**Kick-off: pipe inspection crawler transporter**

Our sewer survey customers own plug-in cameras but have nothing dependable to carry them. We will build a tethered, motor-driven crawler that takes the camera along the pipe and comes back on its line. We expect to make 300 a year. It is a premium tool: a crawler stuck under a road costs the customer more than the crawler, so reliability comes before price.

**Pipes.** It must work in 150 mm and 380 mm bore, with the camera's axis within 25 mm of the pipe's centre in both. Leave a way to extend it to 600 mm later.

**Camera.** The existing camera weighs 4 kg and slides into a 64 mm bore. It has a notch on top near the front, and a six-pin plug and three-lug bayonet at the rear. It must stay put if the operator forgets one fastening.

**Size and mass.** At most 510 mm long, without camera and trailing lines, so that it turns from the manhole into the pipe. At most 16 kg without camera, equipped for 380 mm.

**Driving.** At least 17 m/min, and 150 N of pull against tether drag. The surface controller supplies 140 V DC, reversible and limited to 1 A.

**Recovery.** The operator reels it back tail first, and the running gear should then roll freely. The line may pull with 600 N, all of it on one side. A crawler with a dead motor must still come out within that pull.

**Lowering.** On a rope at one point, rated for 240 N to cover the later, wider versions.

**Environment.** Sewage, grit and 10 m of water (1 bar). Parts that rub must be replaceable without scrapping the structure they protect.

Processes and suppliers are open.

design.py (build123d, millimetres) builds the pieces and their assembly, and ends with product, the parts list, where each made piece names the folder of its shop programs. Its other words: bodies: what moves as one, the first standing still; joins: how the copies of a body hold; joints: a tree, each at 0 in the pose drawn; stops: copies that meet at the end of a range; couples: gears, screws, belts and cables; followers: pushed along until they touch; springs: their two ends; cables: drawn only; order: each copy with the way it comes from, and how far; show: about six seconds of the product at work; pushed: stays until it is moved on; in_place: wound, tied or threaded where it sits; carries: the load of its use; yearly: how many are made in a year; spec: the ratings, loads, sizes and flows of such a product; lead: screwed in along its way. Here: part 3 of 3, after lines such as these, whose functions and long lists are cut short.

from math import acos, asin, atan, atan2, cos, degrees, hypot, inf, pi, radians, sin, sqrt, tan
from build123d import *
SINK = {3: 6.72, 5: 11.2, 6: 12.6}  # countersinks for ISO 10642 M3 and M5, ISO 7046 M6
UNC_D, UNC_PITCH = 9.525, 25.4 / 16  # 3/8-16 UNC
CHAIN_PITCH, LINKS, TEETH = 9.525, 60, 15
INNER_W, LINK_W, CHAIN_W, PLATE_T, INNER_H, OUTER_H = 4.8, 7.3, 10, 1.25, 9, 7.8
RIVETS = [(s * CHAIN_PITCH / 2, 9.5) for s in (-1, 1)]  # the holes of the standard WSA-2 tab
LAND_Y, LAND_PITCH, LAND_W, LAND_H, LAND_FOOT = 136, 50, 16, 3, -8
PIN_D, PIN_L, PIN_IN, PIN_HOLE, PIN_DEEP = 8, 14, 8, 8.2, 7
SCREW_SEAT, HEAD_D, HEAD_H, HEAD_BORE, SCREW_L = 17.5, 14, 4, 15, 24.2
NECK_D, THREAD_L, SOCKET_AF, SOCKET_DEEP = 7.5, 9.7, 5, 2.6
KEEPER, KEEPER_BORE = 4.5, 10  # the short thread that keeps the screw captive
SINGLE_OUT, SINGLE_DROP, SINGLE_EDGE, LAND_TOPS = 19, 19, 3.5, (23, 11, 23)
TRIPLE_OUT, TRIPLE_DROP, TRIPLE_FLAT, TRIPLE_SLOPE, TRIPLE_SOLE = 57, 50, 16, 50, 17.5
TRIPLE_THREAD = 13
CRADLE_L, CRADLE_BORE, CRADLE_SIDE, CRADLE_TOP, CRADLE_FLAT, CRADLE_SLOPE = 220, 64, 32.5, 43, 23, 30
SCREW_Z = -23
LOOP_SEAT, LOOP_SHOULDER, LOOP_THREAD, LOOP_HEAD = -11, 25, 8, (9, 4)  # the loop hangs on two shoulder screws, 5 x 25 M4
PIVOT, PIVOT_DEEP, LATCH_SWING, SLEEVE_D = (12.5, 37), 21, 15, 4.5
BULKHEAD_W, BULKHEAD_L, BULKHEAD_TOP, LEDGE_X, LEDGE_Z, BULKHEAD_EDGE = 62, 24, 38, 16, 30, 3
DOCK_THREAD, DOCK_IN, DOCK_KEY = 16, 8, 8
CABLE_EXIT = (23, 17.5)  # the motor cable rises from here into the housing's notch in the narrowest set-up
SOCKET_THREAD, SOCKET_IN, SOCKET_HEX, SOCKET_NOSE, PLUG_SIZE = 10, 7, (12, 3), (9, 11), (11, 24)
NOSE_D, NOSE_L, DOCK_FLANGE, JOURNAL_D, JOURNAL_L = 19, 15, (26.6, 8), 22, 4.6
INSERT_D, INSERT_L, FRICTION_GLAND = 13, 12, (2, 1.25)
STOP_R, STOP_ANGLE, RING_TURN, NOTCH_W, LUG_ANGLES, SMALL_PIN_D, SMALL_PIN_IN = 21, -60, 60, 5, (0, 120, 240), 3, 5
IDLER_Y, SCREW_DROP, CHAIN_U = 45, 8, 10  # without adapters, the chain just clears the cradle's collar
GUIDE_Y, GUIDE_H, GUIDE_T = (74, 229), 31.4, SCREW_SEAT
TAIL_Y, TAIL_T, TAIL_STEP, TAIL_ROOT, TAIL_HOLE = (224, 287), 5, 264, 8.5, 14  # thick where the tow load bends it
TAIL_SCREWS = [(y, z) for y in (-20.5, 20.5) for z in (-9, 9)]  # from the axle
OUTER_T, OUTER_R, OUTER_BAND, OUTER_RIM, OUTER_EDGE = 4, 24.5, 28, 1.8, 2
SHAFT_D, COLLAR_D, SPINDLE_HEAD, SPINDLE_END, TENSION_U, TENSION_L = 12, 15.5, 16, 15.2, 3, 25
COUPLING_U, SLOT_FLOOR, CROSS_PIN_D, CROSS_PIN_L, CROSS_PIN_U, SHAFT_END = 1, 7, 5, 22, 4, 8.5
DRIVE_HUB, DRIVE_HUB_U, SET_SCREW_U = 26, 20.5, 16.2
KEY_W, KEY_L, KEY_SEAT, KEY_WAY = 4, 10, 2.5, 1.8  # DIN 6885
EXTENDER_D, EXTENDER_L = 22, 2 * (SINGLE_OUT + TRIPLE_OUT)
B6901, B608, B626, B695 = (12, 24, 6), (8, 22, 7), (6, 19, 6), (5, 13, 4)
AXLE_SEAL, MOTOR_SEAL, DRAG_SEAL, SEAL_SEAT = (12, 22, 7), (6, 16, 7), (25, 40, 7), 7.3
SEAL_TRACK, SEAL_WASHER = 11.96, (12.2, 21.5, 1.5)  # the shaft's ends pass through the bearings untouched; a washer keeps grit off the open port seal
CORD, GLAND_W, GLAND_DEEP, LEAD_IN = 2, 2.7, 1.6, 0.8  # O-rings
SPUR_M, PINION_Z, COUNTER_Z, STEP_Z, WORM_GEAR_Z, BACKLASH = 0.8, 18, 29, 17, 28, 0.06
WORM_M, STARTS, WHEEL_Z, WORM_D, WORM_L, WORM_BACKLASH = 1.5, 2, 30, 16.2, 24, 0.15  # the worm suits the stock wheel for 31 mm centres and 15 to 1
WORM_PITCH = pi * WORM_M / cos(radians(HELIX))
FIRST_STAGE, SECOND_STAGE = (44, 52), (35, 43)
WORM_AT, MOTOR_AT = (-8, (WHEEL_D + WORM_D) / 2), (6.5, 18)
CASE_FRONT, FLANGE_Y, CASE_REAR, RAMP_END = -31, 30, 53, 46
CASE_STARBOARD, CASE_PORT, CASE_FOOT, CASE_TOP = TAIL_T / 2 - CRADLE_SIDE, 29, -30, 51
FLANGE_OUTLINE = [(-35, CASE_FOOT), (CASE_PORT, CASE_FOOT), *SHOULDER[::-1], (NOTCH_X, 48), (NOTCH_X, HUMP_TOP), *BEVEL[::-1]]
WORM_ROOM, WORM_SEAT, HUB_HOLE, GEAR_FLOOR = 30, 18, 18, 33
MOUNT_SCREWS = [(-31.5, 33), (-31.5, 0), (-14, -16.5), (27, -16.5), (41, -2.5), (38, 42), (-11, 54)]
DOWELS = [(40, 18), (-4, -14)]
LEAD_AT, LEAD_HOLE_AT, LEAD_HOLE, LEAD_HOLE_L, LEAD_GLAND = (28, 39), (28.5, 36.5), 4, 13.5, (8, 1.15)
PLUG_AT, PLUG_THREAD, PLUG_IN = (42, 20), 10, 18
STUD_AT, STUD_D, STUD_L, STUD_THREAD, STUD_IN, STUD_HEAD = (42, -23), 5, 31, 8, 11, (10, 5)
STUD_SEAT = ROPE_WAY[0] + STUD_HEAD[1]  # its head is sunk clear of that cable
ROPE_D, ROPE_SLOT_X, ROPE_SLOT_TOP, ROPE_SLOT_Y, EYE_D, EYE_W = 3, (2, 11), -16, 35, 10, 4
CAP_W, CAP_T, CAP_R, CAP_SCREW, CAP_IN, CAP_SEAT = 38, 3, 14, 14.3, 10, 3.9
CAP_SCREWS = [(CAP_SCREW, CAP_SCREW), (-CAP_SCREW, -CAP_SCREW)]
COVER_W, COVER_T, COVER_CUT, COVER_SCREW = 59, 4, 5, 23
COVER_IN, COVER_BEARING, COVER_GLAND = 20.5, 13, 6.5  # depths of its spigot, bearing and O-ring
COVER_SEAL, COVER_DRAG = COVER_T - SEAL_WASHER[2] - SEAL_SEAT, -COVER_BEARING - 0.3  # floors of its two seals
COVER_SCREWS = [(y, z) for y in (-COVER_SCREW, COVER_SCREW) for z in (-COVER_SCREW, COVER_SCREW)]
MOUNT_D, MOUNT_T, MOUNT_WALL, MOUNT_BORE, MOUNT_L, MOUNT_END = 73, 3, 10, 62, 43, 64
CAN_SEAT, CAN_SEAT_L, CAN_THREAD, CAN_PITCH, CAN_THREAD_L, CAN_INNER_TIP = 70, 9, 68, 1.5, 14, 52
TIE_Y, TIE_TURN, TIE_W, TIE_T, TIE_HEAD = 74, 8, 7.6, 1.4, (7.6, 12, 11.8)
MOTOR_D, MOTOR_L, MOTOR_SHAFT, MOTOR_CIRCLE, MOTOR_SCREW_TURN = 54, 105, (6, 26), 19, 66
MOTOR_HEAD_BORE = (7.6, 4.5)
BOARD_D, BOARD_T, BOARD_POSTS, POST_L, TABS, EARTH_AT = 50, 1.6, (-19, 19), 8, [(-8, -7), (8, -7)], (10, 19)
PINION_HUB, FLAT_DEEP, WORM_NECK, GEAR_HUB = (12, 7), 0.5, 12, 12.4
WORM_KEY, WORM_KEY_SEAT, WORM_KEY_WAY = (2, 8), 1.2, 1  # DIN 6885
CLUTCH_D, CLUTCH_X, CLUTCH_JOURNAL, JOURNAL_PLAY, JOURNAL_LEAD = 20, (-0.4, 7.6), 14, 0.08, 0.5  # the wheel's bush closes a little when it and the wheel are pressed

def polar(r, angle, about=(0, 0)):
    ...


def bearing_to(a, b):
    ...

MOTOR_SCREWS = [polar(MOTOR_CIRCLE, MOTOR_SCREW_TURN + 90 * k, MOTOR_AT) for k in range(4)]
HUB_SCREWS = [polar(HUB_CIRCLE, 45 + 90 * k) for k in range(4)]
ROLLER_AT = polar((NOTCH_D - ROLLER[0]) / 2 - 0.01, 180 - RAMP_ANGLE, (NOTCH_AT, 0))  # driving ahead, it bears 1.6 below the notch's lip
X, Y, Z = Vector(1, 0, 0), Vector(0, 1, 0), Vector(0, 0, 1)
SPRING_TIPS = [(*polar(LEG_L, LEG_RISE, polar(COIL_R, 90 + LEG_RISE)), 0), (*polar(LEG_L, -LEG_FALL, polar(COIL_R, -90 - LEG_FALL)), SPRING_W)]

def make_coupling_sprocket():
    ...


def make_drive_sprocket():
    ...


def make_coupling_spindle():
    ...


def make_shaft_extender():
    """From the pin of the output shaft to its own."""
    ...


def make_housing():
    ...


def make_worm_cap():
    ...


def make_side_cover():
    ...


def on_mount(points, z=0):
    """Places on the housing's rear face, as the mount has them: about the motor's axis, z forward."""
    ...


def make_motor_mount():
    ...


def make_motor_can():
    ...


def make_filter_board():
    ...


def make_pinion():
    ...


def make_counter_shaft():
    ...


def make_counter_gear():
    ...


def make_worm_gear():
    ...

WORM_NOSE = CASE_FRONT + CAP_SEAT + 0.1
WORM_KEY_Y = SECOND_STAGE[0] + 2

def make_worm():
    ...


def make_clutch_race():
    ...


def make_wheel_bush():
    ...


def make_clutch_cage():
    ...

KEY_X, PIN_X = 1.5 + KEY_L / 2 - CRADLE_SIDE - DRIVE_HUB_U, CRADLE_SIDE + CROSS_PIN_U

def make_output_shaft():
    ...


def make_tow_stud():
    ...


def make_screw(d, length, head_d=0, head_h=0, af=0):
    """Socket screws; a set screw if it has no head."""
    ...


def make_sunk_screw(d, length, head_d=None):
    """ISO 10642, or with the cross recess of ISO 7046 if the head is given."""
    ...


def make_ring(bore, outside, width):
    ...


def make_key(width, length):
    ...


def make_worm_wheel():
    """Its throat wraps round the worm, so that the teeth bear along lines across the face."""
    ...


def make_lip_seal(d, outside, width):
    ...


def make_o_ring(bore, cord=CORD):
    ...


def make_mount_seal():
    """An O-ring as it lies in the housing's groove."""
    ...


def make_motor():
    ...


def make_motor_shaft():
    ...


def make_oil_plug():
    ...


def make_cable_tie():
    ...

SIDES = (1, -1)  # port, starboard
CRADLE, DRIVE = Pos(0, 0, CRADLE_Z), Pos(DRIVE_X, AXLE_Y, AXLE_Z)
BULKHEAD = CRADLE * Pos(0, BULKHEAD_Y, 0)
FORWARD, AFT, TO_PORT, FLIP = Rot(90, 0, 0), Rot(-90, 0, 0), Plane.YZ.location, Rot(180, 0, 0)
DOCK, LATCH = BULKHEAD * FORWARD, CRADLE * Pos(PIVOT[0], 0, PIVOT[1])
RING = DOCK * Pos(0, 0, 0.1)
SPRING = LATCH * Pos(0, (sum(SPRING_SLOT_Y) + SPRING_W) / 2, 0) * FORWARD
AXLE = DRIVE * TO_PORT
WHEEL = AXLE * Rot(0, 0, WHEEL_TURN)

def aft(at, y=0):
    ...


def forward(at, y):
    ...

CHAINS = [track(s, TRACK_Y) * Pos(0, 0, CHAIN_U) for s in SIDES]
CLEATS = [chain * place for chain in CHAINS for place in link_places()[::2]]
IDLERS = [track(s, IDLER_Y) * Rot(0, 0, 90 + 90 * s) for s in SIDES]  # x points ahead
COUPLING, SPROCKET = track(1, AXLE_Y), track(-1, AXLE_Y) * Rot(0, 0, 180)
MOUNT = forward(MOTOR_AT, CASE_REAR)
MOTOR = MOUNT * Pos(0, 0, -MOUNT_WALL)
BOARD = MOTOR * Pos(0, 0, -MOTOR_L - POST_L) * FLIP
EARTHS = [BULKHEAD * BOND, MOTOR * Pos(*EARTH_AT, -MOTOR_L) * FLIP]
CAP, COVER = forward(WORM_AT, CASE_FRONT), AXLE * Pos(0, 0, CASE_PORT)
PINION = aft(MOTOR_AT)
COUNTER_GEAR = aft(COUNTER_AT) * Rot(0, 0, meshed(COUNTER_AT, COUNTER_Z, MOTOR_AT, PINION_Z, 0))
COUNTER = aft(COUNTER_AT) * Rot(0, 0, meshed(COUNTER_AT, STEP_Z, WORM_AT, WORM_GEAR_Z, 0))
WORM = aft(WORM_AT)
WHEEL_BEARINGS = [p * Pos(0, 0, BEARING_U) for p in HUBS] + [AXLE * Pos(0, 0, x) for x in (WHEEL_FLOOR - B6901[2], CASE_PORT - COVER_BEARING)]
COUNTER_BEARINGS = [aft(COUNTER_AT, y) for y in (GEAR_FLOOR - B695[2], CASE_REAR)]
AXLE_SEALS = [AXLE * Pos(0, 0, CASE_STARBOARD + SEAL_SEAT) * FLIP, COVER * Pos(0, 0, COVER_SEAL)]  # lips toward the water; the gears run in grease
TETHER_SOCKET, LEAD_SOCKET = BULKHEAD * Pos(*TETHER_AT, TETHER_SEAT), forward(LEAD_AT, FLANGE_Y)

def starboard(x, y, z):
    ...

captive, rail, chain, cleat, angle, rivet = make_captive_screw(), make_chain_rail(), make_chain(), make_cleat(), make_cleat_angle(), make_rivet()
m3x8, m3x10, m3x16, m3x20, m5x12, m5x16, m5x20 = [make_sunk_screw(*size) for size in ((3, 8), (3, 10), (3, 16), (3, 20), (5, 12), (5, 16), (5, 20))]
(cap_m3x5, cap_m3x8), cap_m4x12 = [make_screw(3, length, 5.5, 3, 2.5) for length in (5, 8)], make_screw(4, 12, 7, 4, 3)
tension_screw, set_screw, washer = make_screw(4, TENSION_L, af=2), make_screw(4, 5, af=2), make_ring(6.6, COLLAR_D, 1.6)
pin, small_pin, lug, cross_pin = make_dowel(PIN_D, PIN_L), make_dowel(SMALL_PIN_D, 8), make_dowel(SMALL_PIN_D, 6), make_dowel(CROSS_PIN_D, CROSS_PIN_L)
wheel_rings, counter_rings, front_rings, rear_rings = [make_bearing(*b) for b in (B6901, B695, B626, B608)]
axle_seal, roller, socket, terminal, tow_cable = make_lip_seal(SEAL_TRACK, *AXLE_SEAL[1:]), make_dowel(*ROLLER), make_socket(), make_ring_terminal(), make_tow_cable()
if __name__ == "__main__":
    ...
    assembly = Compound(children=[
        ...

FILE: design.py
        *[p * wheel_rings[1] for p in WHEEL_BEARINGS],  # Wheel bearing outer ring
        COUPLING * make_coupling_sprocket(),  # Coupling sprocket-1
        *[COUPLING * Pos(*q, COUPLING_U) * FLIP * m3x16 for q in HUB_SCREWS],  # Coupling screw
        COUPLING * make_coupling_spindle(),  # Coupling spindle-1

        COUPLING * Pos(0, 0, GUIDE_T + OUTER_T) * make_sunk_screw(6, 10, SINK[6]),  # Spindle screw-1
        SPROCKET * make_drive_sprocket(),  # Drive sprocket-1
        *[SPROCKET * Rot(0, 0, a) * Pos(r + 5, 0, SET_SCREW_U) * TO_PORT * set_screw for a, r in ((0, SHAFT_D / 2 + KEY_W - KEY_SEAT), (90, SEAL_TRACK / 2))],  # Sprocket set screw
        *[p * chain for p in CHAINS],  # Chain
        *[p * cleat for p in CLEATS],  # Cleat
        *[p * angle for p in CLEATS],  # Cleat angle
        *[p * Pos(*q, -CHAIN_W / 2) * FLIP * rivet for p in CLEATS for q in RIVETS],  # Rivet
        AXLE * Pos(0, 0, PIN_X) * make_shaft_extender(),  # Shaft extender-1
        *[AXLE * Pos(-CROSS_PIN_L / 2, 0, PIN_X + x) * TO_PORT * cross_pin for x in (0, EXTENDER_L)],  # Cross pin
        DRIVE * make_housing(),  # Housing-1
        *[starboard(CASE_STARBOARD - TAIL_ROOT, y, z) * m5x16 for y, z in TAIL_SCREWS[:2]],  # Front housing screw
        *[starboard(CASE_STARBOARD - TAIL_T, y, z) * m5x12 for y, z in TAIL_SCREWS[2:]],  # Rear housing screw
        AXLE * make_output_shaft(),  # Output shaft-1
        AXLE * Pos(SHAFT_D / 2 - KEY_SEAT, 0, KEY_X) * make_key(KEY_W, KEY_L),  # Sprocket key-1
        WHEEL * make_worm_wheel(),  # Worm wheel-1
        WHEEL * make_clutch_race(),  # Clutch race-1
        WHEEL * make_wheel_bush(),  # Wheel bush-1
        *[AXLE * Rot(0, 0, a) * Pos(*ROLLER_AT, CLUTCH_X[0]) * roller for a in (0, 180)],  # Clutch roller
        AXLE * Rot(0, 0, bearing_to((0, 0), ROLLER_AT)) * make_clutch_cage(),  # Clutch cage-1
        COVER * Pos(0, 0, COVER_DRAG) * FLIP * make_lip_seal(*DRAG_SEAL),  # Drag seal-1
        COVER * Pos(0, 0, COVER_T - SEAL_WASHER[2]) * make_ring(*SEAL_WASHER),  # Seal washer-1
        COVER * make_side_cover(),  # Side cover-1
        COVER * Pos(0, 0, -COVER_GLAND) * make_o_ring(49),  # Cover O-ring-1
        *[COVER * Pos(*q, COVER_T) * m3x10 for q in COVER_SCREWS],  # Cover screw
        *[p * axle_seal for p in AXLE_SEALS],  # Axle seal
        WORM * make_worm(),  # Worm-1
        WORM * Pos(0, 0, WORM_NOSE) * front_rings[0],  # Front bearing inner ring-1
        WORM * Pos(0, 0, WORM_NOSE) * front_rings[1],  # Front bearing outer ring-1
        WORM * Pos(0, 0, WORM_SEAT) * rear_rings[0],  # Rear bearing inner ring-1
        WORM * Pos(0, 0, WORM_SEAT) * rear_rings[1],  # Rear bearing outer ring-1
        CAP * make_worm_cap(),  # Worm cap-1
        CAP * Pos(0, 0, -CAP_SEAT) * make_o_ring(26),  # Cap O-ring-1
        *[CAP * Pos(*q, CAP_T) * m3x8 for q in CAP_SCREWS],  # Cap screw
        WORM * make_worm_gear(),  # Worm shaft gear-1
        WORM * Pos(B608[0] / 2 - WORM_KEY_SEAT, 0, WORM_KEY_Y) * make_key(*WORM_KEY),  # Worm key-1
        WORM * Pos(0, 0, SECOND_STAGE[1]) * make_ring(3.2, 9, 0.8),  # Worm washer-1
        WORM * Pos(0, 0, SECOND_STAGE[1] + 0.8) * make_screw(3, 6, 5.5, 3, 2.5),  # Worm screw-1
        COUNTER * make_counter_shaft(),  # Counter shaft-1
        COUNTER_GEAR * make_counter_gear(),  # Counter gear-1
        *[p * counter_rings[0] for p in COUNTER_BEARINGS],  # Counter bearing inner ring
        *[p * counter_rings[1] for p in COUNTER_BEARINGS],  # Counter bearing outer ring
        PINION * make_pinion(),  # Pinion-1
        PINION * Pos(MOTOR_SHAFT[0] / 2 - FLAT_DEEP + 3, 0, FIRST_STAGE[0] - PINION_HUB[1] / 2) * TO_PORT * make_screw(3, 3, af=1.5),  # Pinion set screw-1
        MOUNT * make_motor_mount(),  # Motor mount-1
        DRIVE * Pos(0, CASE_REAR - GLAND_DEEP + 0.1 + CORD / 2, 0) * make_mount_seal(),  # Mount O-ring-1
        aft(LEAD_HOLE_AT, CASE_REAR + LEAD_GLAND[1] / 2) * make_o_ring(5, 1.5),  # Lead O-ring-1
        *[aft(q, CASE_REAR - SMALL_PIN_IN) * small_pin for q in DOWELS],  # Mount dowel
        *[aft(q, CASE_REAR + MOUNT_T) * cap_m3x8 for q in MOUNT_SCREWS],  # Mount screw
        MOUNT * Pos(0, 0, -MOTOR_SEAL[2]) * make_lip_seal(*MOTOR_SEAL),  # Motor seal-1
        MOTOR * make_motor(),  # Motor-1
        MOTOR * make_motor_shaft(),  # Motor shaft-1
        *[forward(q, CASE_REAR + MOTOR_HEAD_BORE[1]) * cap_m4x12 for q in MOTOR_SCREWS],  # Motor screw
        *[p * terminal for p in EARTHS],  # Earth terminal
        *[p * Pos(0, 0, 0.6) * cap_m3x5 for p in EARTHS],  # Earth screw
        BOARD * make_filter_board(),  # Filter board-1
        *[BOARD * Pos(x, 0, BOARD_T) * cap_m3x8 for x in BOARD_POSTS],  # Board screw
        MOUNT * Pos(0, 0, -MOUNT_L - 4) * make_o_ring(66),  # Can O-ring-1
        aft(MOTOR_AT, CASE_REAR + MOUNT_L) * make_motor_can(),  # Motor can-1
        aft(MOTOR_AT, TIE_Y) * Rot(0, 0, TIE_TURN) * make_cable_tie(),  # Cable tie-1
        starboard(FLANGE_OUTLINE[0][0], *PLUG_AT) * make_oil_plug(),  # Oil plug-1
        starboard(STUD_SEAT, *STUD_AT) * make_tow_stud(),  # Tow stud-1
        *[DRIVE * Pos(sum(ROPE_SLOT_X) / 2 + s * (EYE_W / 2 + 0.1), *STUD_AT) * tow_cable for s in SIDES],  # Tow cable
    ])


# ---- The product
def named(piece, *numbers):
    return [f"{piece}-{n}" for n in numbers]


def run(piece, first, count):
    return named(piece, *range(first, first + count))


def spot(place, *at):
    return list((place * Pos(*at)).position)


def thread(male, d, pitch, start, end):
    return {"male": male, "d": d, "pitch": pitch, "from": list(start), "to": list(end)}


def made(folder, material, finish, *threads, **more):
    return {"folder": folder, "material": material, "finish": finish, **({"threads": list(threads)} if threads else {}), **more}


def bought(name, material=None, finish=None, grams=None, *threads, **more):
    given = {"material": material, "finish": finish, "grams": grams, "threads": list(threads)}
    return {"bought": name, **{key: value for key, value in given.items() if value}, **more}


def screw(size, more=""):
    return bought(f"{size} with thread lock{more}", "stainless steel 304", "stainless steel")


def grooved_pin(standard, d, length):
    """Its three swaged ridges, which bite into the hole, are not drawn"""
    return bought(f"grooved pin {standard} {d} x {length}, stainless", "stainless steel 303", "stainless steel", round(0.0062 * d * d * length, 1))


def connector(pins, *threads):
    return bought(f"sealed bulkhead connector, {pins} pins, 250 V 3 A, with locking thread, its M10x1 stem set in sealant", "stainless steel 316", "#eeeef0 stainless steel", 9,
                  thread(True, SOCKET_THREAD, 1, (0, 0, 0), (0, 0, -SOCKET_IN)), *threads)


def plug_thread(male):
    return thread(male, SOCKET_NOSE[0], 0.75, (0, 0, SOCKET_HEX[1] + 1), (0, 0, SOCKET_NOSE[1] - 1))


def keeper(y=0):
    return thread(False, UNC_D, UNC_PITCH, (0, y, SCREW_SEAT), (0, y, SCREW_SEAT - KEEPER))


def put(way, travel, *copies):
    return {"put": [c for item in copies for c in ([item] if isinstance(item, str) else item)], "from": list(way), "travel": travel}


def stretched(copy):
    return {"put": [copy], "in_place": "opened"}


def bearing(name, n=1):
    return [f"{name} bearing inner ring-{n}", f"{name} bearing outer ring-{n}"]


def group(name, *steps):
    return {"group": name, "steps": list(steps)}


def adapter_steps(kind, n, k, out):
    """Builds the k-th adapter aside."""
    return group(f"{kind} {n}", {"put": [f"{kind}-{n}"]}, put(out, 10, run("Locating pin", 2 * k + 3, 2)), put(out, 5, f"Adapter strip-{k}"),
                 put(out, 10, run("Strip screw", 2 * k + 5, 2)), put(-out, 30, f"Tow screw-{k}"))


def hub_steps(n, sprocket, screws, out, *spindle):
    return group(f"hub {n}", {"put": [f"Bearing hub-{n}"]}, put(-out, 8, bearing("Wheel", n)), *spindle, put(-out, 8, sprocket), put(-out, 18, screws))


def frame_steps(n, plate, out):
    """Rails and idler spindle of one side."""
    return [{"put": [plate]}, put(Z, 5, f"Chain rail-{2 * n - 1}"), put(Z, 10, run("Strip screw", 6 * n + 9, 3)),
            put(-Z, 5, f"Chain rail-{2 * n}"), put(-Z, 10, run("Strip screw", 6 * n + 12, 3)),
            put(-Y, 35, f"Idler spindle-{n}"), put(-Y, 40, f"Tension screw-{n}"), put(out, 12, f"Idler spacer-{n}")]


def track_steps(n, sprocket, out):
    """The chain is closed round its sprockets and cleated, and all go on together."""
    cleats = range((n - 1) * LINKS // 2 + 1, n * LINKS // 2 + 1)
    return [hub_steps(n, f"Idler sprocket-{n}", run("Hub screw", 4 * n - 3, 4), out),
            *[group(f"cleat {k}", {"put": [f"Cleat angle-{k}"]}, put(out, 15, f"Cleat-{k}")) for k in cleats],
            group(f"track {n}", {"put": [f"@hub {n}"]}, put(out, 20, sprocket), stretched(f"Chain-{n}"),
                  *[put(out, 15, f"@cleat {k}") for k in cleats], put(-out, 6, run("Rivet", 2 * cleats[0] - 1, LINKS))),
            put(out, 25, f"@track {n}"), put(out, 5, f"Idler washer-{n}"), put(out, 10, f"Idler screw-{n}")]


def wire(finish, d, *points):
    return {"d": d, "finish": finish, "through": [["frame", spot(place, *at), list(way)] for place, at, way in points]}


def hinge(name, place, axis, **more):
    return {"name": name, "type": "hinge", "on": "frame", "moves": name, "at": spot(place, 0, 0, 0), "axis": list(axis), **more}


ALLOY, STAINLESS, SHEET, GEAR_STEEL = "aluminium 6061-T6", "stainless steel 303", "stainless steel 304", "case-hardening steel 16MnCr5"
GREY, BRIGHT = "#a9a7b4 anodised aluminium", "#c9c9d0 stainless steel"
BOARD_PADS = {"in": [(7.5, -20), (13.5, -16.5)], "out": [(x, -y) for x, y in TABS]}
WIRE_ANGLE = bearing_to(MOTOR_AT, LEAD_HOLE_AT)
WIRE_RUN = [polar((MOTOR_D + MOUNT_BORE) / 4 + out, WIRE_ANGLE + a) for out, a in ((-0.6, 1.4), (-0.6, -1.4), (0.7, 0))]
LEADS = ("red plastic", "black plastic", "green and yellow plastic")
RATIO = COUNTER_Z / PINION_Z * WORM_GEAR_Z / STEP_Z * WHEEL_Z / STARTS

product = {
    "name": "Tracked pipe inspection crawler transporter",
    "yearly": 300,
    "pieces": {
        "Cradle": made("cradle", "brass C360", "#d88c0a brass", *[thread(False, UNC_D, UNC_PITCH, (s * (CRADLE_SIDE + LAND_H), LAND_Y, SCREW_Z), (s * 22, LAND_Y, SCREW_Z)) for s in SIDES]),
        "Cradle strip": made("cradle_strip", SHEET, BRIGHT),
        "Latch": made("latch", STAINLESS, BRIGHT),
        "Latch spring": made("latch_spring", "stainless spring steel 301", "stainless steel", flexible=True),
        "Lifting loop": made("lifting_loop", "fabric", "#c8c8d0 fabric"),
        "Bulkhead": made("bulkhead", ALLOY, "#eeeef0 paint", thread(False, DOCK_THREAD, 1, (0, 0, 0), (0, DOCK_IN + 1.5, 0))),
        "Dock": made("dock", "brass C360", "#c4b414 brass", thread(True, DOCK_THREAD, 1, (0, 0, -2), (0, 0, -DOCK_IN))),
        "Lock ring": made("lock_ring", ALLOY, "#0a58a0 anodised aluminium"),

        "Single adapter": made("single_adapter", ALLOY, GREY, keeper(), thread(False, UNC_D, UNC_PITCH, (0, -SINGLE_DROP, SINGLE_OUT + LAND_H), (0, -SINGLE_DROP, LAND_H))),
        "Triple adapter": made("triple_adapter", "aluminium 6063-T6", GREY, keeper(),
                               thread(False, UNC_D, UNC_PITCH, (0, -TRIPLE_DROP, TRIPLE_OUT + LAND_H), (0, -TRIPLE_DROP, TRIPLE_OUT + LAND_H - TRIPLE_THREAD))),
        "Adapter strip": made("adapter_strip", SHEET, BRIGHT),
        "Captive screw": made("captive_screw", "stainless steel 420", "#85858c stainless steel",
                              thread(True, UNC_D, UNC_PITCH, (0, 0, THREAD_L - SCREW_L), (0, 0, -SCREW_L))),
        "Guide plate": made("guide_plate", STAINLESS, "#d8d6c0 stainless steel", keeper(-SCREW_DROP)),
        "Motor plate": made("motor_plate", STAINLESS, "#d8d6c0 stainless steel", keeper(-SCREW_DROP)),
        "Chain rail": made("chain_rail", SHEET, BRIGHT),
        "Port plate": made("port_plate", SHEET, BRIGHT),
        "Starboard plate": made("starboard_plate", SHEET, BRIGHT),
        "Idler spindle": made("idler_spindle", STAINLESS, "stainless steel"),
        "Idler spacer": made("idler_spacer", STAINLESS, "stainless steel"),
        "Idler sprocket": made("idler_sprocket", STAINLESS, "stainless steel"),
        "Bearing hub": made("bearing_hub", STAINLESS, "#a89c88 stainless steel"),
        "Coupling sprocket": made("coupling_sprocket", STAINLESS, "stainless steel"),
        "Coupling spindle": made("coupling_spindle", STAINLESS, "stainless steel"),
        "Drive sprocket": made("drive_sprocket", STAINLESS, "stainless steel"),
        "Cleat": made("cleat", "rubber CR", "#348a5c rubber"),
        "Cleat angle": made("cleat_angle", SHEET, "stainless steel"),
        "Shaft extender": made("shaft_extender", STAINLESS, "#c4d2cc stainless steel"),
        "Housing": made("housing", ALLOY, "#847758 anodised aluminium", thread(False, STUD_THREAD, 1.25, (STUD_SEAT, *STUD_AT), (STUD_SEAT + STUD_IN + 1, *STUD_AT))),
        "Side cover": made("side_cover", ALLOY, "#a48ed0 anodised aluminium"),
        "Worm cap": made("worm_cap", ALLOY, "#c4c4d0 anodised aluminium"),
        "Motor mount": made("motor_mount", ALLOY, GREY, thread(True, CAN_THREAD, CAN_PITCH, (0, 0, -MOUNT_L - CAN_SEAT_L - 2), (0, 0, -MOUNT_END))),
        "Motor can": made("motor_can", ALLOY, GREY, thread(False, CAN_THREAD, CAN_PITCH, (0, 0, CAN_SEAT_L), (0, 0, CAN_SEAT_L + CAN_THREAD_L))),
        "Filter board": made("filter_board", "FR4", "green plastic"),
        "Pinion": made("pinion", GEAR_STEEL, "steel"),
        "Counter shaft": made("counter_shaft", GEAR_STEEL, "steel"),
        "Counter gear": made("counter_gear", GEAR_STEEL, "steel"),
        "Worm shaft gear": made("worm_gear", GEAR_STEEL, "steel"),
        "Worm": made("worm", GEAR_STEEL, "steel"),
        "Wheel bush": made("wheel_bush", "phosphor bronze", "bronze"),
        "Clutch race": made("clutch_race", "bearing steel 100Cr6", "steel"),
        "Clutch cage": made("clutch_cage", "phosphor bronze", "bronze"),
        "Output shaft": made("output_shaft", "stainless steel 420", "stainless steel"),
        "Tow stud": made("tow_stud", STAINLESS, "stainless steel", thread(True, STUD_THREAD, 1.25, (0, 0, -2), (0, 0, 1.5 - STUD_IN))),  # fitted with thread lock
        "Chain": bought("roller chain ANSI 35, 60 pitches, two-hole tab WSA-2 on each outer link", "steel", "#85838f steel", 260),  # a wear part, rinsed and oiled after each use
        "Rivet": bought("stainless blind rivet 2.4 x 5, dome, grip 1.5 to 2.5", SHEET, "stainless steel", 0.15, set=True),
        "Motor": bought("permanent-magnet DC motor 54 mm, 140 V 90 W, 5300 rpm, with standoffs", "steel", "zinc steel", 1150,
                        *[thread(False, 4, 0.7, p, (*p[:2], -8)) for p in on_mount(MOTOR_SCREWS)],
                        *[thread(False, 3, 0.5, (x, 0, -MOTOR_L - POST_L), (x, 0, -MOTOR_L - 1)) for x in BOARD_POSTS],
                        thread(False, 3, 0.5, (*EARTH_AT, -MOTOR_L), (*EARTH_AT, 6 - MOTOR_L))),
        "Earth terminal": bought("crimp ring terminal M3, tinned", "copper", "tin", 0.3),
        "Motor shaft": bought("permanent-magnet DC motor 54 mm, 140 V 90 W, 5300 rpm, with standoffs", "steel", "steel", 10),
        "Camera socket": bought("6-pin socket insert 13 mm, with solder cups", "PA6", "#c07030 plastic", 3),
        "Tether socket": connector(9),  # six camera cores, two motor cores and earth; the tether's plug screws onto its nose
        "Motor connector": connector(4, plug_thread(True)),
        "Motor plug": bought("sealed cable plug, 4 pins, 250 V 3 A, with locking sleeve and moulded strain relief", "TPU", "light grey rubber", 6, plug_thread(False)),
        "Potting": bought("polyurethane potting resin", "TPU", "black rubber", 7),
        "Tow cable": bought("stainless wire rope 3 mm with swaged eye", "stainless steel 316", BRIGHT, 9),
        "Cable tie": bought("black nylon cable tie, 7.6 wide", "pa66", "#46464a plastic", 4.3),
        "Oil plug": bought("taper screw plug DIN906 M10x1, stainless, hexagon socket 5, with sealant", SHEET, "stainless steel", 3.9, thread(True, PLUG_THREAD, 1, (0, 0, 0), (0, 0, -8))),  # both rooms are filled here, two thirds full, with semi-fluid synthetic grease (NLGI 00)
        "Loop screw": bought("shoulder screw 5 x 25, M4, stainless, with thread lock", STAINLESS, "#e8dc90 stainless steel", 6.3, thread(True, 4, 0.7, (0, 0, -2), (0, 0, -LOOP_THREAD))),
        "Locating pin": grooved_pin("DIN 1472", PIN_D, PIN_L),
        "Bayonet pin": grooved_pin("DIN 1472", SMALL_PIN_D, 6),
        "Stop pin": grooved_pin("DIN 1472", SMALL_PIN_D, 8),
        "Cross pin": grooved_pin("DIN 1475", CROSS_PIN_D, CROSS_PIN_L),
        "Mount dowel": bought("ISO2338 3x8", SHEET, "stainless steel"),
        "Plate screw": bought("countersunk cross-recess screw ISO 7046 M5 x 12, stainless, with thread lock", SHEET, BRIGHT, 2, thread(True, 5, 0.8, (0, 0, -2.7), (0, 0, -12))),
        "Spindle screw": bought("countersunk cross-recess screw ISO 7046 M6 x 10, stainless, with thread lock", SHEET, BRIGHT, 3, thread(True, 6, 1, (0, 0, -3.3), (0, 0, -10))),
        "Latch sleeve": bought("spacer sleeve 3.2 x 4.5 x 10 h11, stainless", SHEET, "stainless steel", 0.6),
        "Idler washer": bought("washer 6.6 x 15.5 x 1.6, stainless", SHEET, BRIGHT, 2),
        "Worm washer": bought("large washer ISO 7093 M3", "steel", "zinc steel", 0.4),
        "Sprocket key": bought("parallel key DIN6885 A 4 x 4 x 10, stainless", SHEET, "stainless steel", 1.2),
        "Worm key": bought("key with round ends, 2 x 2 x 8", "steel C45", "steel", 0.2),
        "Worm wheel": bought("throated worm wheel, CuSn12, 31 mm centres, 15 to 1, module 1.5, 30 teeth, right hand, plain bore 25 H7", "phosphor bronze", "bronze", 105),
        "Clutch roller": bought("cylindrical bearing roller DIN 5402, 5 x 8, 60 HRC", "bearing steel 100Cr6", "steel", 1.2),
        "Drag seal": bought("rotary shaft seal 25 x 40 x 7, type A, nbr", "rubber NBR", "black rubber", 11),
        "Seal washer": bought("washer 12.2 x 21.5 x 1.5, acetal", "acetal (POM)", "black plastic", 0.5),
        "Axle seal": bought("rotary shaft seal 12 x 22 x 7, pressure type TCV with dust lip, 3 bar, nbr, stainless spring", "rubber NBR", "black rubber", 4.1),
        "Motor seal": bought("rotary shaft seal 6 x 16 x 7, type A, fkm", "rubber FKM", "black rubber", 2.7),
        "Mount O-ring": bought("O-ring 64 x 2, NBR", "rubber NBR", "black rubber", 0.8),
        **{name: bought(f"ORING {size}", "rubber NBR") for name, size in {
            "Friction O-ring": "19x1.5", "Lead O-ring": "5x1.5", "Cap O-ring": "26x2", "Cover O-ring": "49x2", "Can O-ring": "66x2"}.items()},
        **{f"{name} bearing {ring} ring": bought(f"BEARING {size}", finish="blackened steel")
           for name, size in (("Wheel", "6901 2RS stainless"), ("Front", 626), ("Rear", 608), ("Counter", 695)) for ring in ("inner", "outer")},
        "Strip screw": bought("ISO10642 M3x8 with thread lock", "brass C360", "brass"),
        "Motor screw": screw("ISO4762 M4x12", " and a sealing O-ring under its head"),
        **{name: screw(size) for name, size in {
            "Latch screw": "ISO10642 M3x20", "Bulkhead screw": "ISO10642 M5x20", "Hub screw": "ISO10642 M3x8", "Coupling screw": "ISO10642 M3x16", "Tow screw": "ISO10642 M5x16",
            "Front housing screw": "ISO10642 M5x16", "Rear housing screw": "ISO10642 M5x12", "Cover screw": "ISO10642 M3x10", "Cap screw": "ISO10642 M3x8",
            "Mount screw": "ISO4762 M3x8", "Board screw": "ISO4762 M3x8", "Earth screw": "ISO4762 M3x5", "Worm screw": "ISO4762 M3x6",
            "Idler screw": "ISO4017 M6x8", "Tension screw": "ISO4026 M4x25", "Sprocket set screw": "ISO4026 M4x5", "Pinion set screw": "ISO4026 M3x3"}.items()},
    },
    "bodies": {
        "frame": [],
        "motor": ["Motor shaft-1", "Pinion-1", "Pinion set screw-1"],
        "counter": ["Counter shaft-1", "Counter gear-1", *named("Counter bearing inner ring", 1, 2)],
        "worm": ["Worm-1", "Worm shaft gear-1", "Worm key-1", "Worm washer-1", "Worm screw-1", "Front bearing inner ring-1", "Rear bearing inner ring-1"],
        "wheel": ["Worm wheel-1", "Clutch race-1", "Wheel bush-1"],
        "axle": ["Output shaft-1", *run("Clutch roller", 1, 2), "Clutch cage-1", "Seal washer-1",
                 *named("Wheel bearing inner ring", 4, 5),
                 "Drive sprocket-1", "Sprocket key-1", *run("Sprocket set screw", 1, 2), "Shaft extender-1", *run("Cross pin", 1, 2),
                 "Coupling sprocket-1", "Bearing hub-3", "Wheel bearing outer ring-3", *run("Coupling screw", 1, 4)],
        **{f"{name} idler": [f"Idler sprocket-{n}", f"Bearing hub-{n}", f"Wheel bearing outer ring-{n}", *run("Hub screw", 4 * n - 3, 4)] for n, name in ((1, "port"), (2, "starboard"))},
        "latch": ["Latch-1"],
        "lock": ["Lock ring-1", *run("Bayonet pin", 1, 3)],
    },
    "joins": [
        *[[f"Locating pin-{k + 1}", host, "press"] for k, host in enumerate(4 * ["Cradle-1"] + named("Single adapter", 1, 1, 2, 2) + named("Triple adapter", 1, 1, 2, 2))],
        *[[f"Cleat-{k}", f"Cleat angle-{k}", "overmould"] for k in range(1, LINKS + 1)],
        *[[f"Rivet-{k + 1}", f"Chain-{k // LINKS + 1}", "stake"] for k in range(2 * LINKS)],  # blind rivets, pulled through tab and angle
        *[[pin, "Lock ring-1", "press"] for pin in run("Bayonet pin", 1, 3)],
        *[[f"Wheel bearing outer ring-{n}", f"Bearing hub-{n}", "press"] for n in (1, 2, 3)],
        *[[pin, "Housing-1", "press"] for pin in run("Mount dowel", 1, 2)],
        *[[a, b, "press"] for a, b in [
            ("Stop pin-1", "Bulkhead-1"), ("Cross pin-1", "Output shaft-1"), ("Cross pin-2", "Shaft extender-1"), ("Counter gear-1", "Counter shaft-1"),
            ("Wheel bearing inner ring-3", "Coupling spindle-1"), ("Wheel bearing inner ring-4", "Output shaft-1"), ("Wheel bearing inner ring-5", "Output shaft-1"),
            ("Worm wheel-1", "Clutch race-1"), ("Wheel bush-1", "Clutch race-1"), ("Drag seal-1", "Side cover-1"), ("Front bearing inner ring-1", "Worm-1"),
            ("Rear bearing outer ring-1", "Housing-1"), ("Counter bearing outer ring-1", "Housing-1"), ("Counter bearing inner ring-2", "Counter shaft-1"),
            ("Axle seal-1", "Housing-1"), ("Axle seal-2", "Side cover-1"), ("Motor seal-1", "Motor mount-1")]],
        ["Camera socket-1", "Dock-1", "glue"], ["Potting-1", "Bulkhead-1", "glue"], ["Cable tie-1", "Motor mount-1", "tie"],
        *[[cable, "Tow stud-1", "linked"] for cable in run("Tow cable", 1, 2)],  # at work on adapters, the eyes move to the outermost ones' tow screws
    ],
    "joints": [
        hinge("motor", PINION, Y), hinge("counter", COUNTER, Y), hinge("worm", WORM, Y), hinge("wheel", AXLE, X), hinge("axle", AXLE, X),
        # Each idler's spindle also slides 9 ahead and 3 aft in its fork, set by the tension screw and clamped by the idler screw; the chain is drawn at one length
        hinge("port idler", IDLERS[0], X), hinge("starboard idler", IDLERS[1], X),
        hinge("latch", LATCH, Y, range=[0, LATCH_SWING]),
        hinge("lock", RING, Y, range=[0, RING_TURN], holds_by=["Friction O-ring-1", "Lock ring-1"]),
    ],
    "stops": [{"joint": "latch", "at": at, "between": ["Latch-1", "Cradle-1"]} for at in (0, LATCH_SWING)]
    + [{"joint": "lock", "at": at, "between": ["Lock ring-1", "Stop pin-1"]} for at in (0, RING_TURN)],
    "couples": [
        {"follows": "counter", "drive": "motor", "ratio": -PINION_Z / COUNTER_Z, "between": ["Counter gear-1", "Pinion-1"]},
        {"follows": "worm", "drive": "counter", "ratio": -STEP_Z / WORM_GEAR_Z, "between": ["Worm shaft gear-1", "Counter shaft-1"]},
        {"follows": "wheel", "drive": "worm", "ratio": STARTS / WHEEL_Z, "between": ["Worm wheel-1", "Worm-1"]},
        {"follows": "port idler", "drive": "axle", "between": ["Idler sprocket-1", "Coupling sprocket-1"], "belt": "Chain-1"},
        {"follows": "starboard idler", "drive": "axle", "between": ["Idler sprocket-2", "Drive sprocket-1"], "belt": "Chain-2"},
    ],
    "followers": [{"joint": "axle", "between": ["Clutch roller-1", "Clutch race-1"], "pushed": True}],
    "springs": [{"copy": "Latch spring-1", "from": ["frame", spot(SPRING, *SPRING_TIPS[1])], "to": ["latch", spot(SPRING, *SPRING_TIPS[0])]}],
    "cables": [
        # The surface controller switches and reverses the isolated supply and limits it to 1 A, so a stall blows nothing on board and can be backed out of
        # The motor cable, of two cores and earth, is soldered to the tether socket and potted in, where it could have a second plug
        # It serves up to 15 inch pipe; each wider set-up's extender comes with a lead of 190 that goes between motor plug and connector
        wire("light grey rubber", 5, (TETHER_SOCKET, (-1, 2, -SOCKET_IN), -Z), (BULKHEAD, (CABLE_EXIT[0], BULKHEAD_L, CABLE_EXIT[1]), Y + Z * 0.3),
             (BULKHEAD, (-12, BULKHEAD_L + 18, -22), -X - Z), (LEAD_SOCKET, (0, 0, PLUG_SIZE[1]), Y)),
        wire("black plastic", 3, (TETHER_SOCKET, (-2.5, -2, -SOCKET_IN), -Z), (BULKHEAD, (8, BULKHEAD_L - 6, 4), -X - Z / 2), (DOCK, (0, 0, -DOCK_IN), -Y), (DOCK, (0, 0, NOSE_L - INSERT_L), -Y)),
        wire(LEADS[2], 1.2, (TETHER_SOCKET, (1, -3, -SOCKET_IN), -Z), (EARTHS[0], (9, 0, 1.2), -X - Z * 0.65)),
        # The connector's leads have a second, glass-silicone sleeve through housing and mount; motor, mount, can and housing meet on bare faces and share the earth
        *[wire(colour, 1.2, (MOUNT, (*at, CASE_REAR - FLANGE_Y - SOCKET_IN), Y), (MOTOR, (*at, -MOTOR_L), Y), (BOARD, (*pad, 0), Y))
          for colour, at, pad in zip(LEADS, WIRE_RUN, BOARD_PADS["in"])],
        wire(LEADS[2], 1.2, (MOUNT, (*WIRE_RUN[2], CASE_REAR - FLANGE_Y - SOCKET_IN), Y), (MOTOR, (*WIRE_RUN[2], -MOTOR_L), Y), (EARTHS[1], (9, 0, 1.2), -X)),
        *[wire(colour, 1.2, (BOARD, (*pad, 0), -Y), (BOARD, (*pad, 4 - POST_L), -Y)) for colour, pad in zip(LEADS, BOARD_PADS["out"])],
    ],
    "order": [
        {"put": ["Cradle-1"]},
        group("latch", {"put": ["Latch-1"]}, put(-Z, 14, "Latch spring-1"), put(-Y, 12, "Latch sleeve-1")),
        put(Z, 20, "@latch"), put(-Y, 22, "Latch screw-1"), put(Z, 15, "Lifting loop-1"), put(X, 52, run("Loop screw", 1, 2)),
        *[step for n, out in ((1, X), (2, -X)) for step in
          (put(out, 10, run("Locating pin", 2 * n - 1, 2)), put(out, 5, f"Cradle strip-{n}"), put(out, 10, run("Strip screw", 3 * n - 2, 3)))],
        group("dock", group("ring", {"put": ["Lock ring-1"]}, *[put((cos(radians(a)), 0, sin(radians(a))), 6, f"Bayonet pin-{k + 1}") for k, a in enumerate(LUG_ANGLES)]),
              {"put": ["Dock-1"]}, stretched("Friction O-ring-1"), put(Y, 20, "@ring")),
        group("bulkhead", {"put": ["Bulkhead-1"]}, put(-Y, 8, "Stop pin-1"), put(-Y, 12, "@dock"), put(-Y, 14, "Camera socket-1"), put(Z, 18, "Tether socket-1"),
              put(Y, 15, "Earth terminal-1"), put(Y, 20, "Earth screw-1"), {"put": ["Potting-1"], "in_place": "poured"}),  # the dock goes in with thread sealant
        put(Y, 45, "@bulkhead"), put(-Z, 22, run("Bulkhead screw", 1, 2)),
        *[step for kind, k0 in (("Single adapter", 0), ("Triple adapter", 2)) for n, out in ((1, X), (2, -X)) for step in
          (adapter_steps(kind, n, k0 + n, out), put(out, 12, f"@{kind} {n}"), put(out, 50, f"Captive screw-{k0 + n}"))],
        group("starboard side",
              *frame_steps(2, "Motor plate-1", -X),
              group("transmission",
                    {"put": ["Housing-1"]}, put(-Y, 60, bearing("Rear")),
                    group("wheel", {"put": ["Clutch race-1"]}, put(-X, 15, "Wheel bush-1"), put(-X, 15, "Worm wheel-1")),
                    group("clutch", {"put": ["Output shaft-1"]}, put(X, 45, "Clutch cage-1"), put(-X, 10, run("Clutch roller", 1, 2)), put(-X, 65, "@wheel"),
                          put(-X, 40, bearing("Wheel", 4)), put(X, 28, bearing("Wheel", 5))),  # pressed by their inner rings; the outer rings slide into housing and cover
                    put(X, 90, "@clutch"),
                    group("cover", {"put": ["Side cover-1"]}, put(-X, 9, "Drag seal-1"), stretched("Cover O-ring-1")),
                    put(X, 35, "@cover"), put(X, 12, run("Cover screw", 1, 4)),
                    put(X, 20, "Axle seal-2"), put(-X, 30, "Axle seal-1"),  # over a thin sleeve that covers pin hole and keyseat
                    put(X, 12, "Seal washer-1"), put(-Y, 40, "Cross pin-1"),
                    {**put(-Y, 80, "Worm-1"), "lead": STARTS * WORM_PITCH, "at": spot(WORM, 0, 0, 0)}, put(-Y, 12, bearing("Front")),
                    group("cap", {"put": ["Worm cap-1"]}, stretched("Cap O-ring-1")), put(-Y, 12, "@cap"), put(-Y, 10, run("Cap screw", 1, 2)),
                    put(Y, 26, bearing("Counter", 1)), {"put": ["Worm key-1"], "path": [[1.5, 0, 0], [0, 22, 0]]}, put(Y, 32, "Worm shaft gear-1"), put(Y, 12, "Worm washer-1"), put(Y, 18, "Worm screw-1"),
                    group("counter", {"put": ["Counter shaft-1"]}, put(Y, 15, "Counter gear-1"), put(Y, 6, bearing("Counter", 2))),
                    put(Y, 28, "@counter"), put(Y, 8, run("Mount dowel", 1, 2)), put(Y, 4, "Mount O-ring-1"), put(-Y, 12, "Motor connector-1"),
                    group("motor", {"put": ["Motor mount-1"]}, put(-Y, 10, "Motor seal-1"), put(Y, 85, "Motor-1", "Motor shaft-1"), put(-Y, 18, run("Motor screw", 1, 4)),
                          put(-Y, 18, "Pinion-1"), put(X, 6, "Pinion set screw-1"), put(Y, 4, "Earth terminal-2"), put(Y, 8, "Earth screw-2"),
                          put(Y, 8, "Filter board-1"), put(Y, 10, run("Board screw", 1, 2)), put(-Y, 3, "Lead O-ring-1")),
                    put(Y, 20, "@motor"), put(Y, 10, run("Mount screw", 1, 7)), stretched("Can O-ring-1"), put(Y, 90, "Motor can-1"),  # with thread lock, by strap wrench
                    {"put": ["Cable tie-1"], "in_place": "tied"}, put(-X, 10, "Oil plug-1"), put(-Z, 15, "Tow cable-1"), put(-Z, 15, "Tow cable-2"), put(-X, 55, "Tow stud-1")),
              put(X, 30, "@transmission"), put(-X, 18, run("Front housing screw", 1, 2), run("Rear housing screw", 1, 2)),
              put(Y, 6, "Sprocket key-1"), *track_steps(2, "Drive sprocket-1", -X), put(Y, 6, "Sprocket set screw-1"), put(-Z, 7, "Sprocket set screw-2"),
              put(-X, 8, "Starboard plate-1"), put(-X, 14, named("Plate screw", 3, 4))),
        put(-X, 15, "@starboard side"), put(-X, 26, "Captive screw-6"),
        group("extender", {"put": ["Shaft extender-1"]}, put(Y, 20, "Cross pin-2")), put(X, 12, "@extender"),
        group("port side",
              *frame_steps(1, "Guide plate-1", X),
              hub_steps(3, "Coupling sprocket-1", run("Coupling screw", 1, 4), X, put(X, 10, "Coupling spindle-1")), *track_steps(1, "@hub 3", X),
              put(X, 8, "Port plate-1"), put(X, 14, "Spindle screw-1", named("Plate screw", 1, 2))),
        put(X, 15, "@port side"), put(X, 26, "Captive screw-5"), put(-Y, 10, "Motor plug-1"),
    ],
    "show": [
        {"move": {"latch": LATCH_SWING}, "seconds": 0.6}, {"move": {"latch": 0}, "seconds": 0.4}, {"move": {"lock": RING_TURN}, "seconds": 1},
        {"move": {"motor": 540 * RATIO}, "seconds": 4, "steady": True},
    ],
    "carries": [{"on": ["Cradle-1"], "newtons": 40}],  # the camera
    "spec": {"size": [260, 458, None], "volts": 140, "watts": 90, "ip": 68, "use": "wet, outdoor",
             "work": [{"drive": "motor", "by": "motor", "out": "axle", "newtons": 4000, "rated": 162}],
             "loads": [{"on": "Lifting loop-1", "newtons": 240, "way": [0, 0, 1]},  # at its widest, with the camera
                       *[{"on": anchor, "newtons": 600, "way": [0, 1, 0]} for anchor in ("Tow stud-1", "Tow screw-4")],  # the whole pull on one cable
                       {"joint": "axle", "newton_metres": 4.5}]},
}
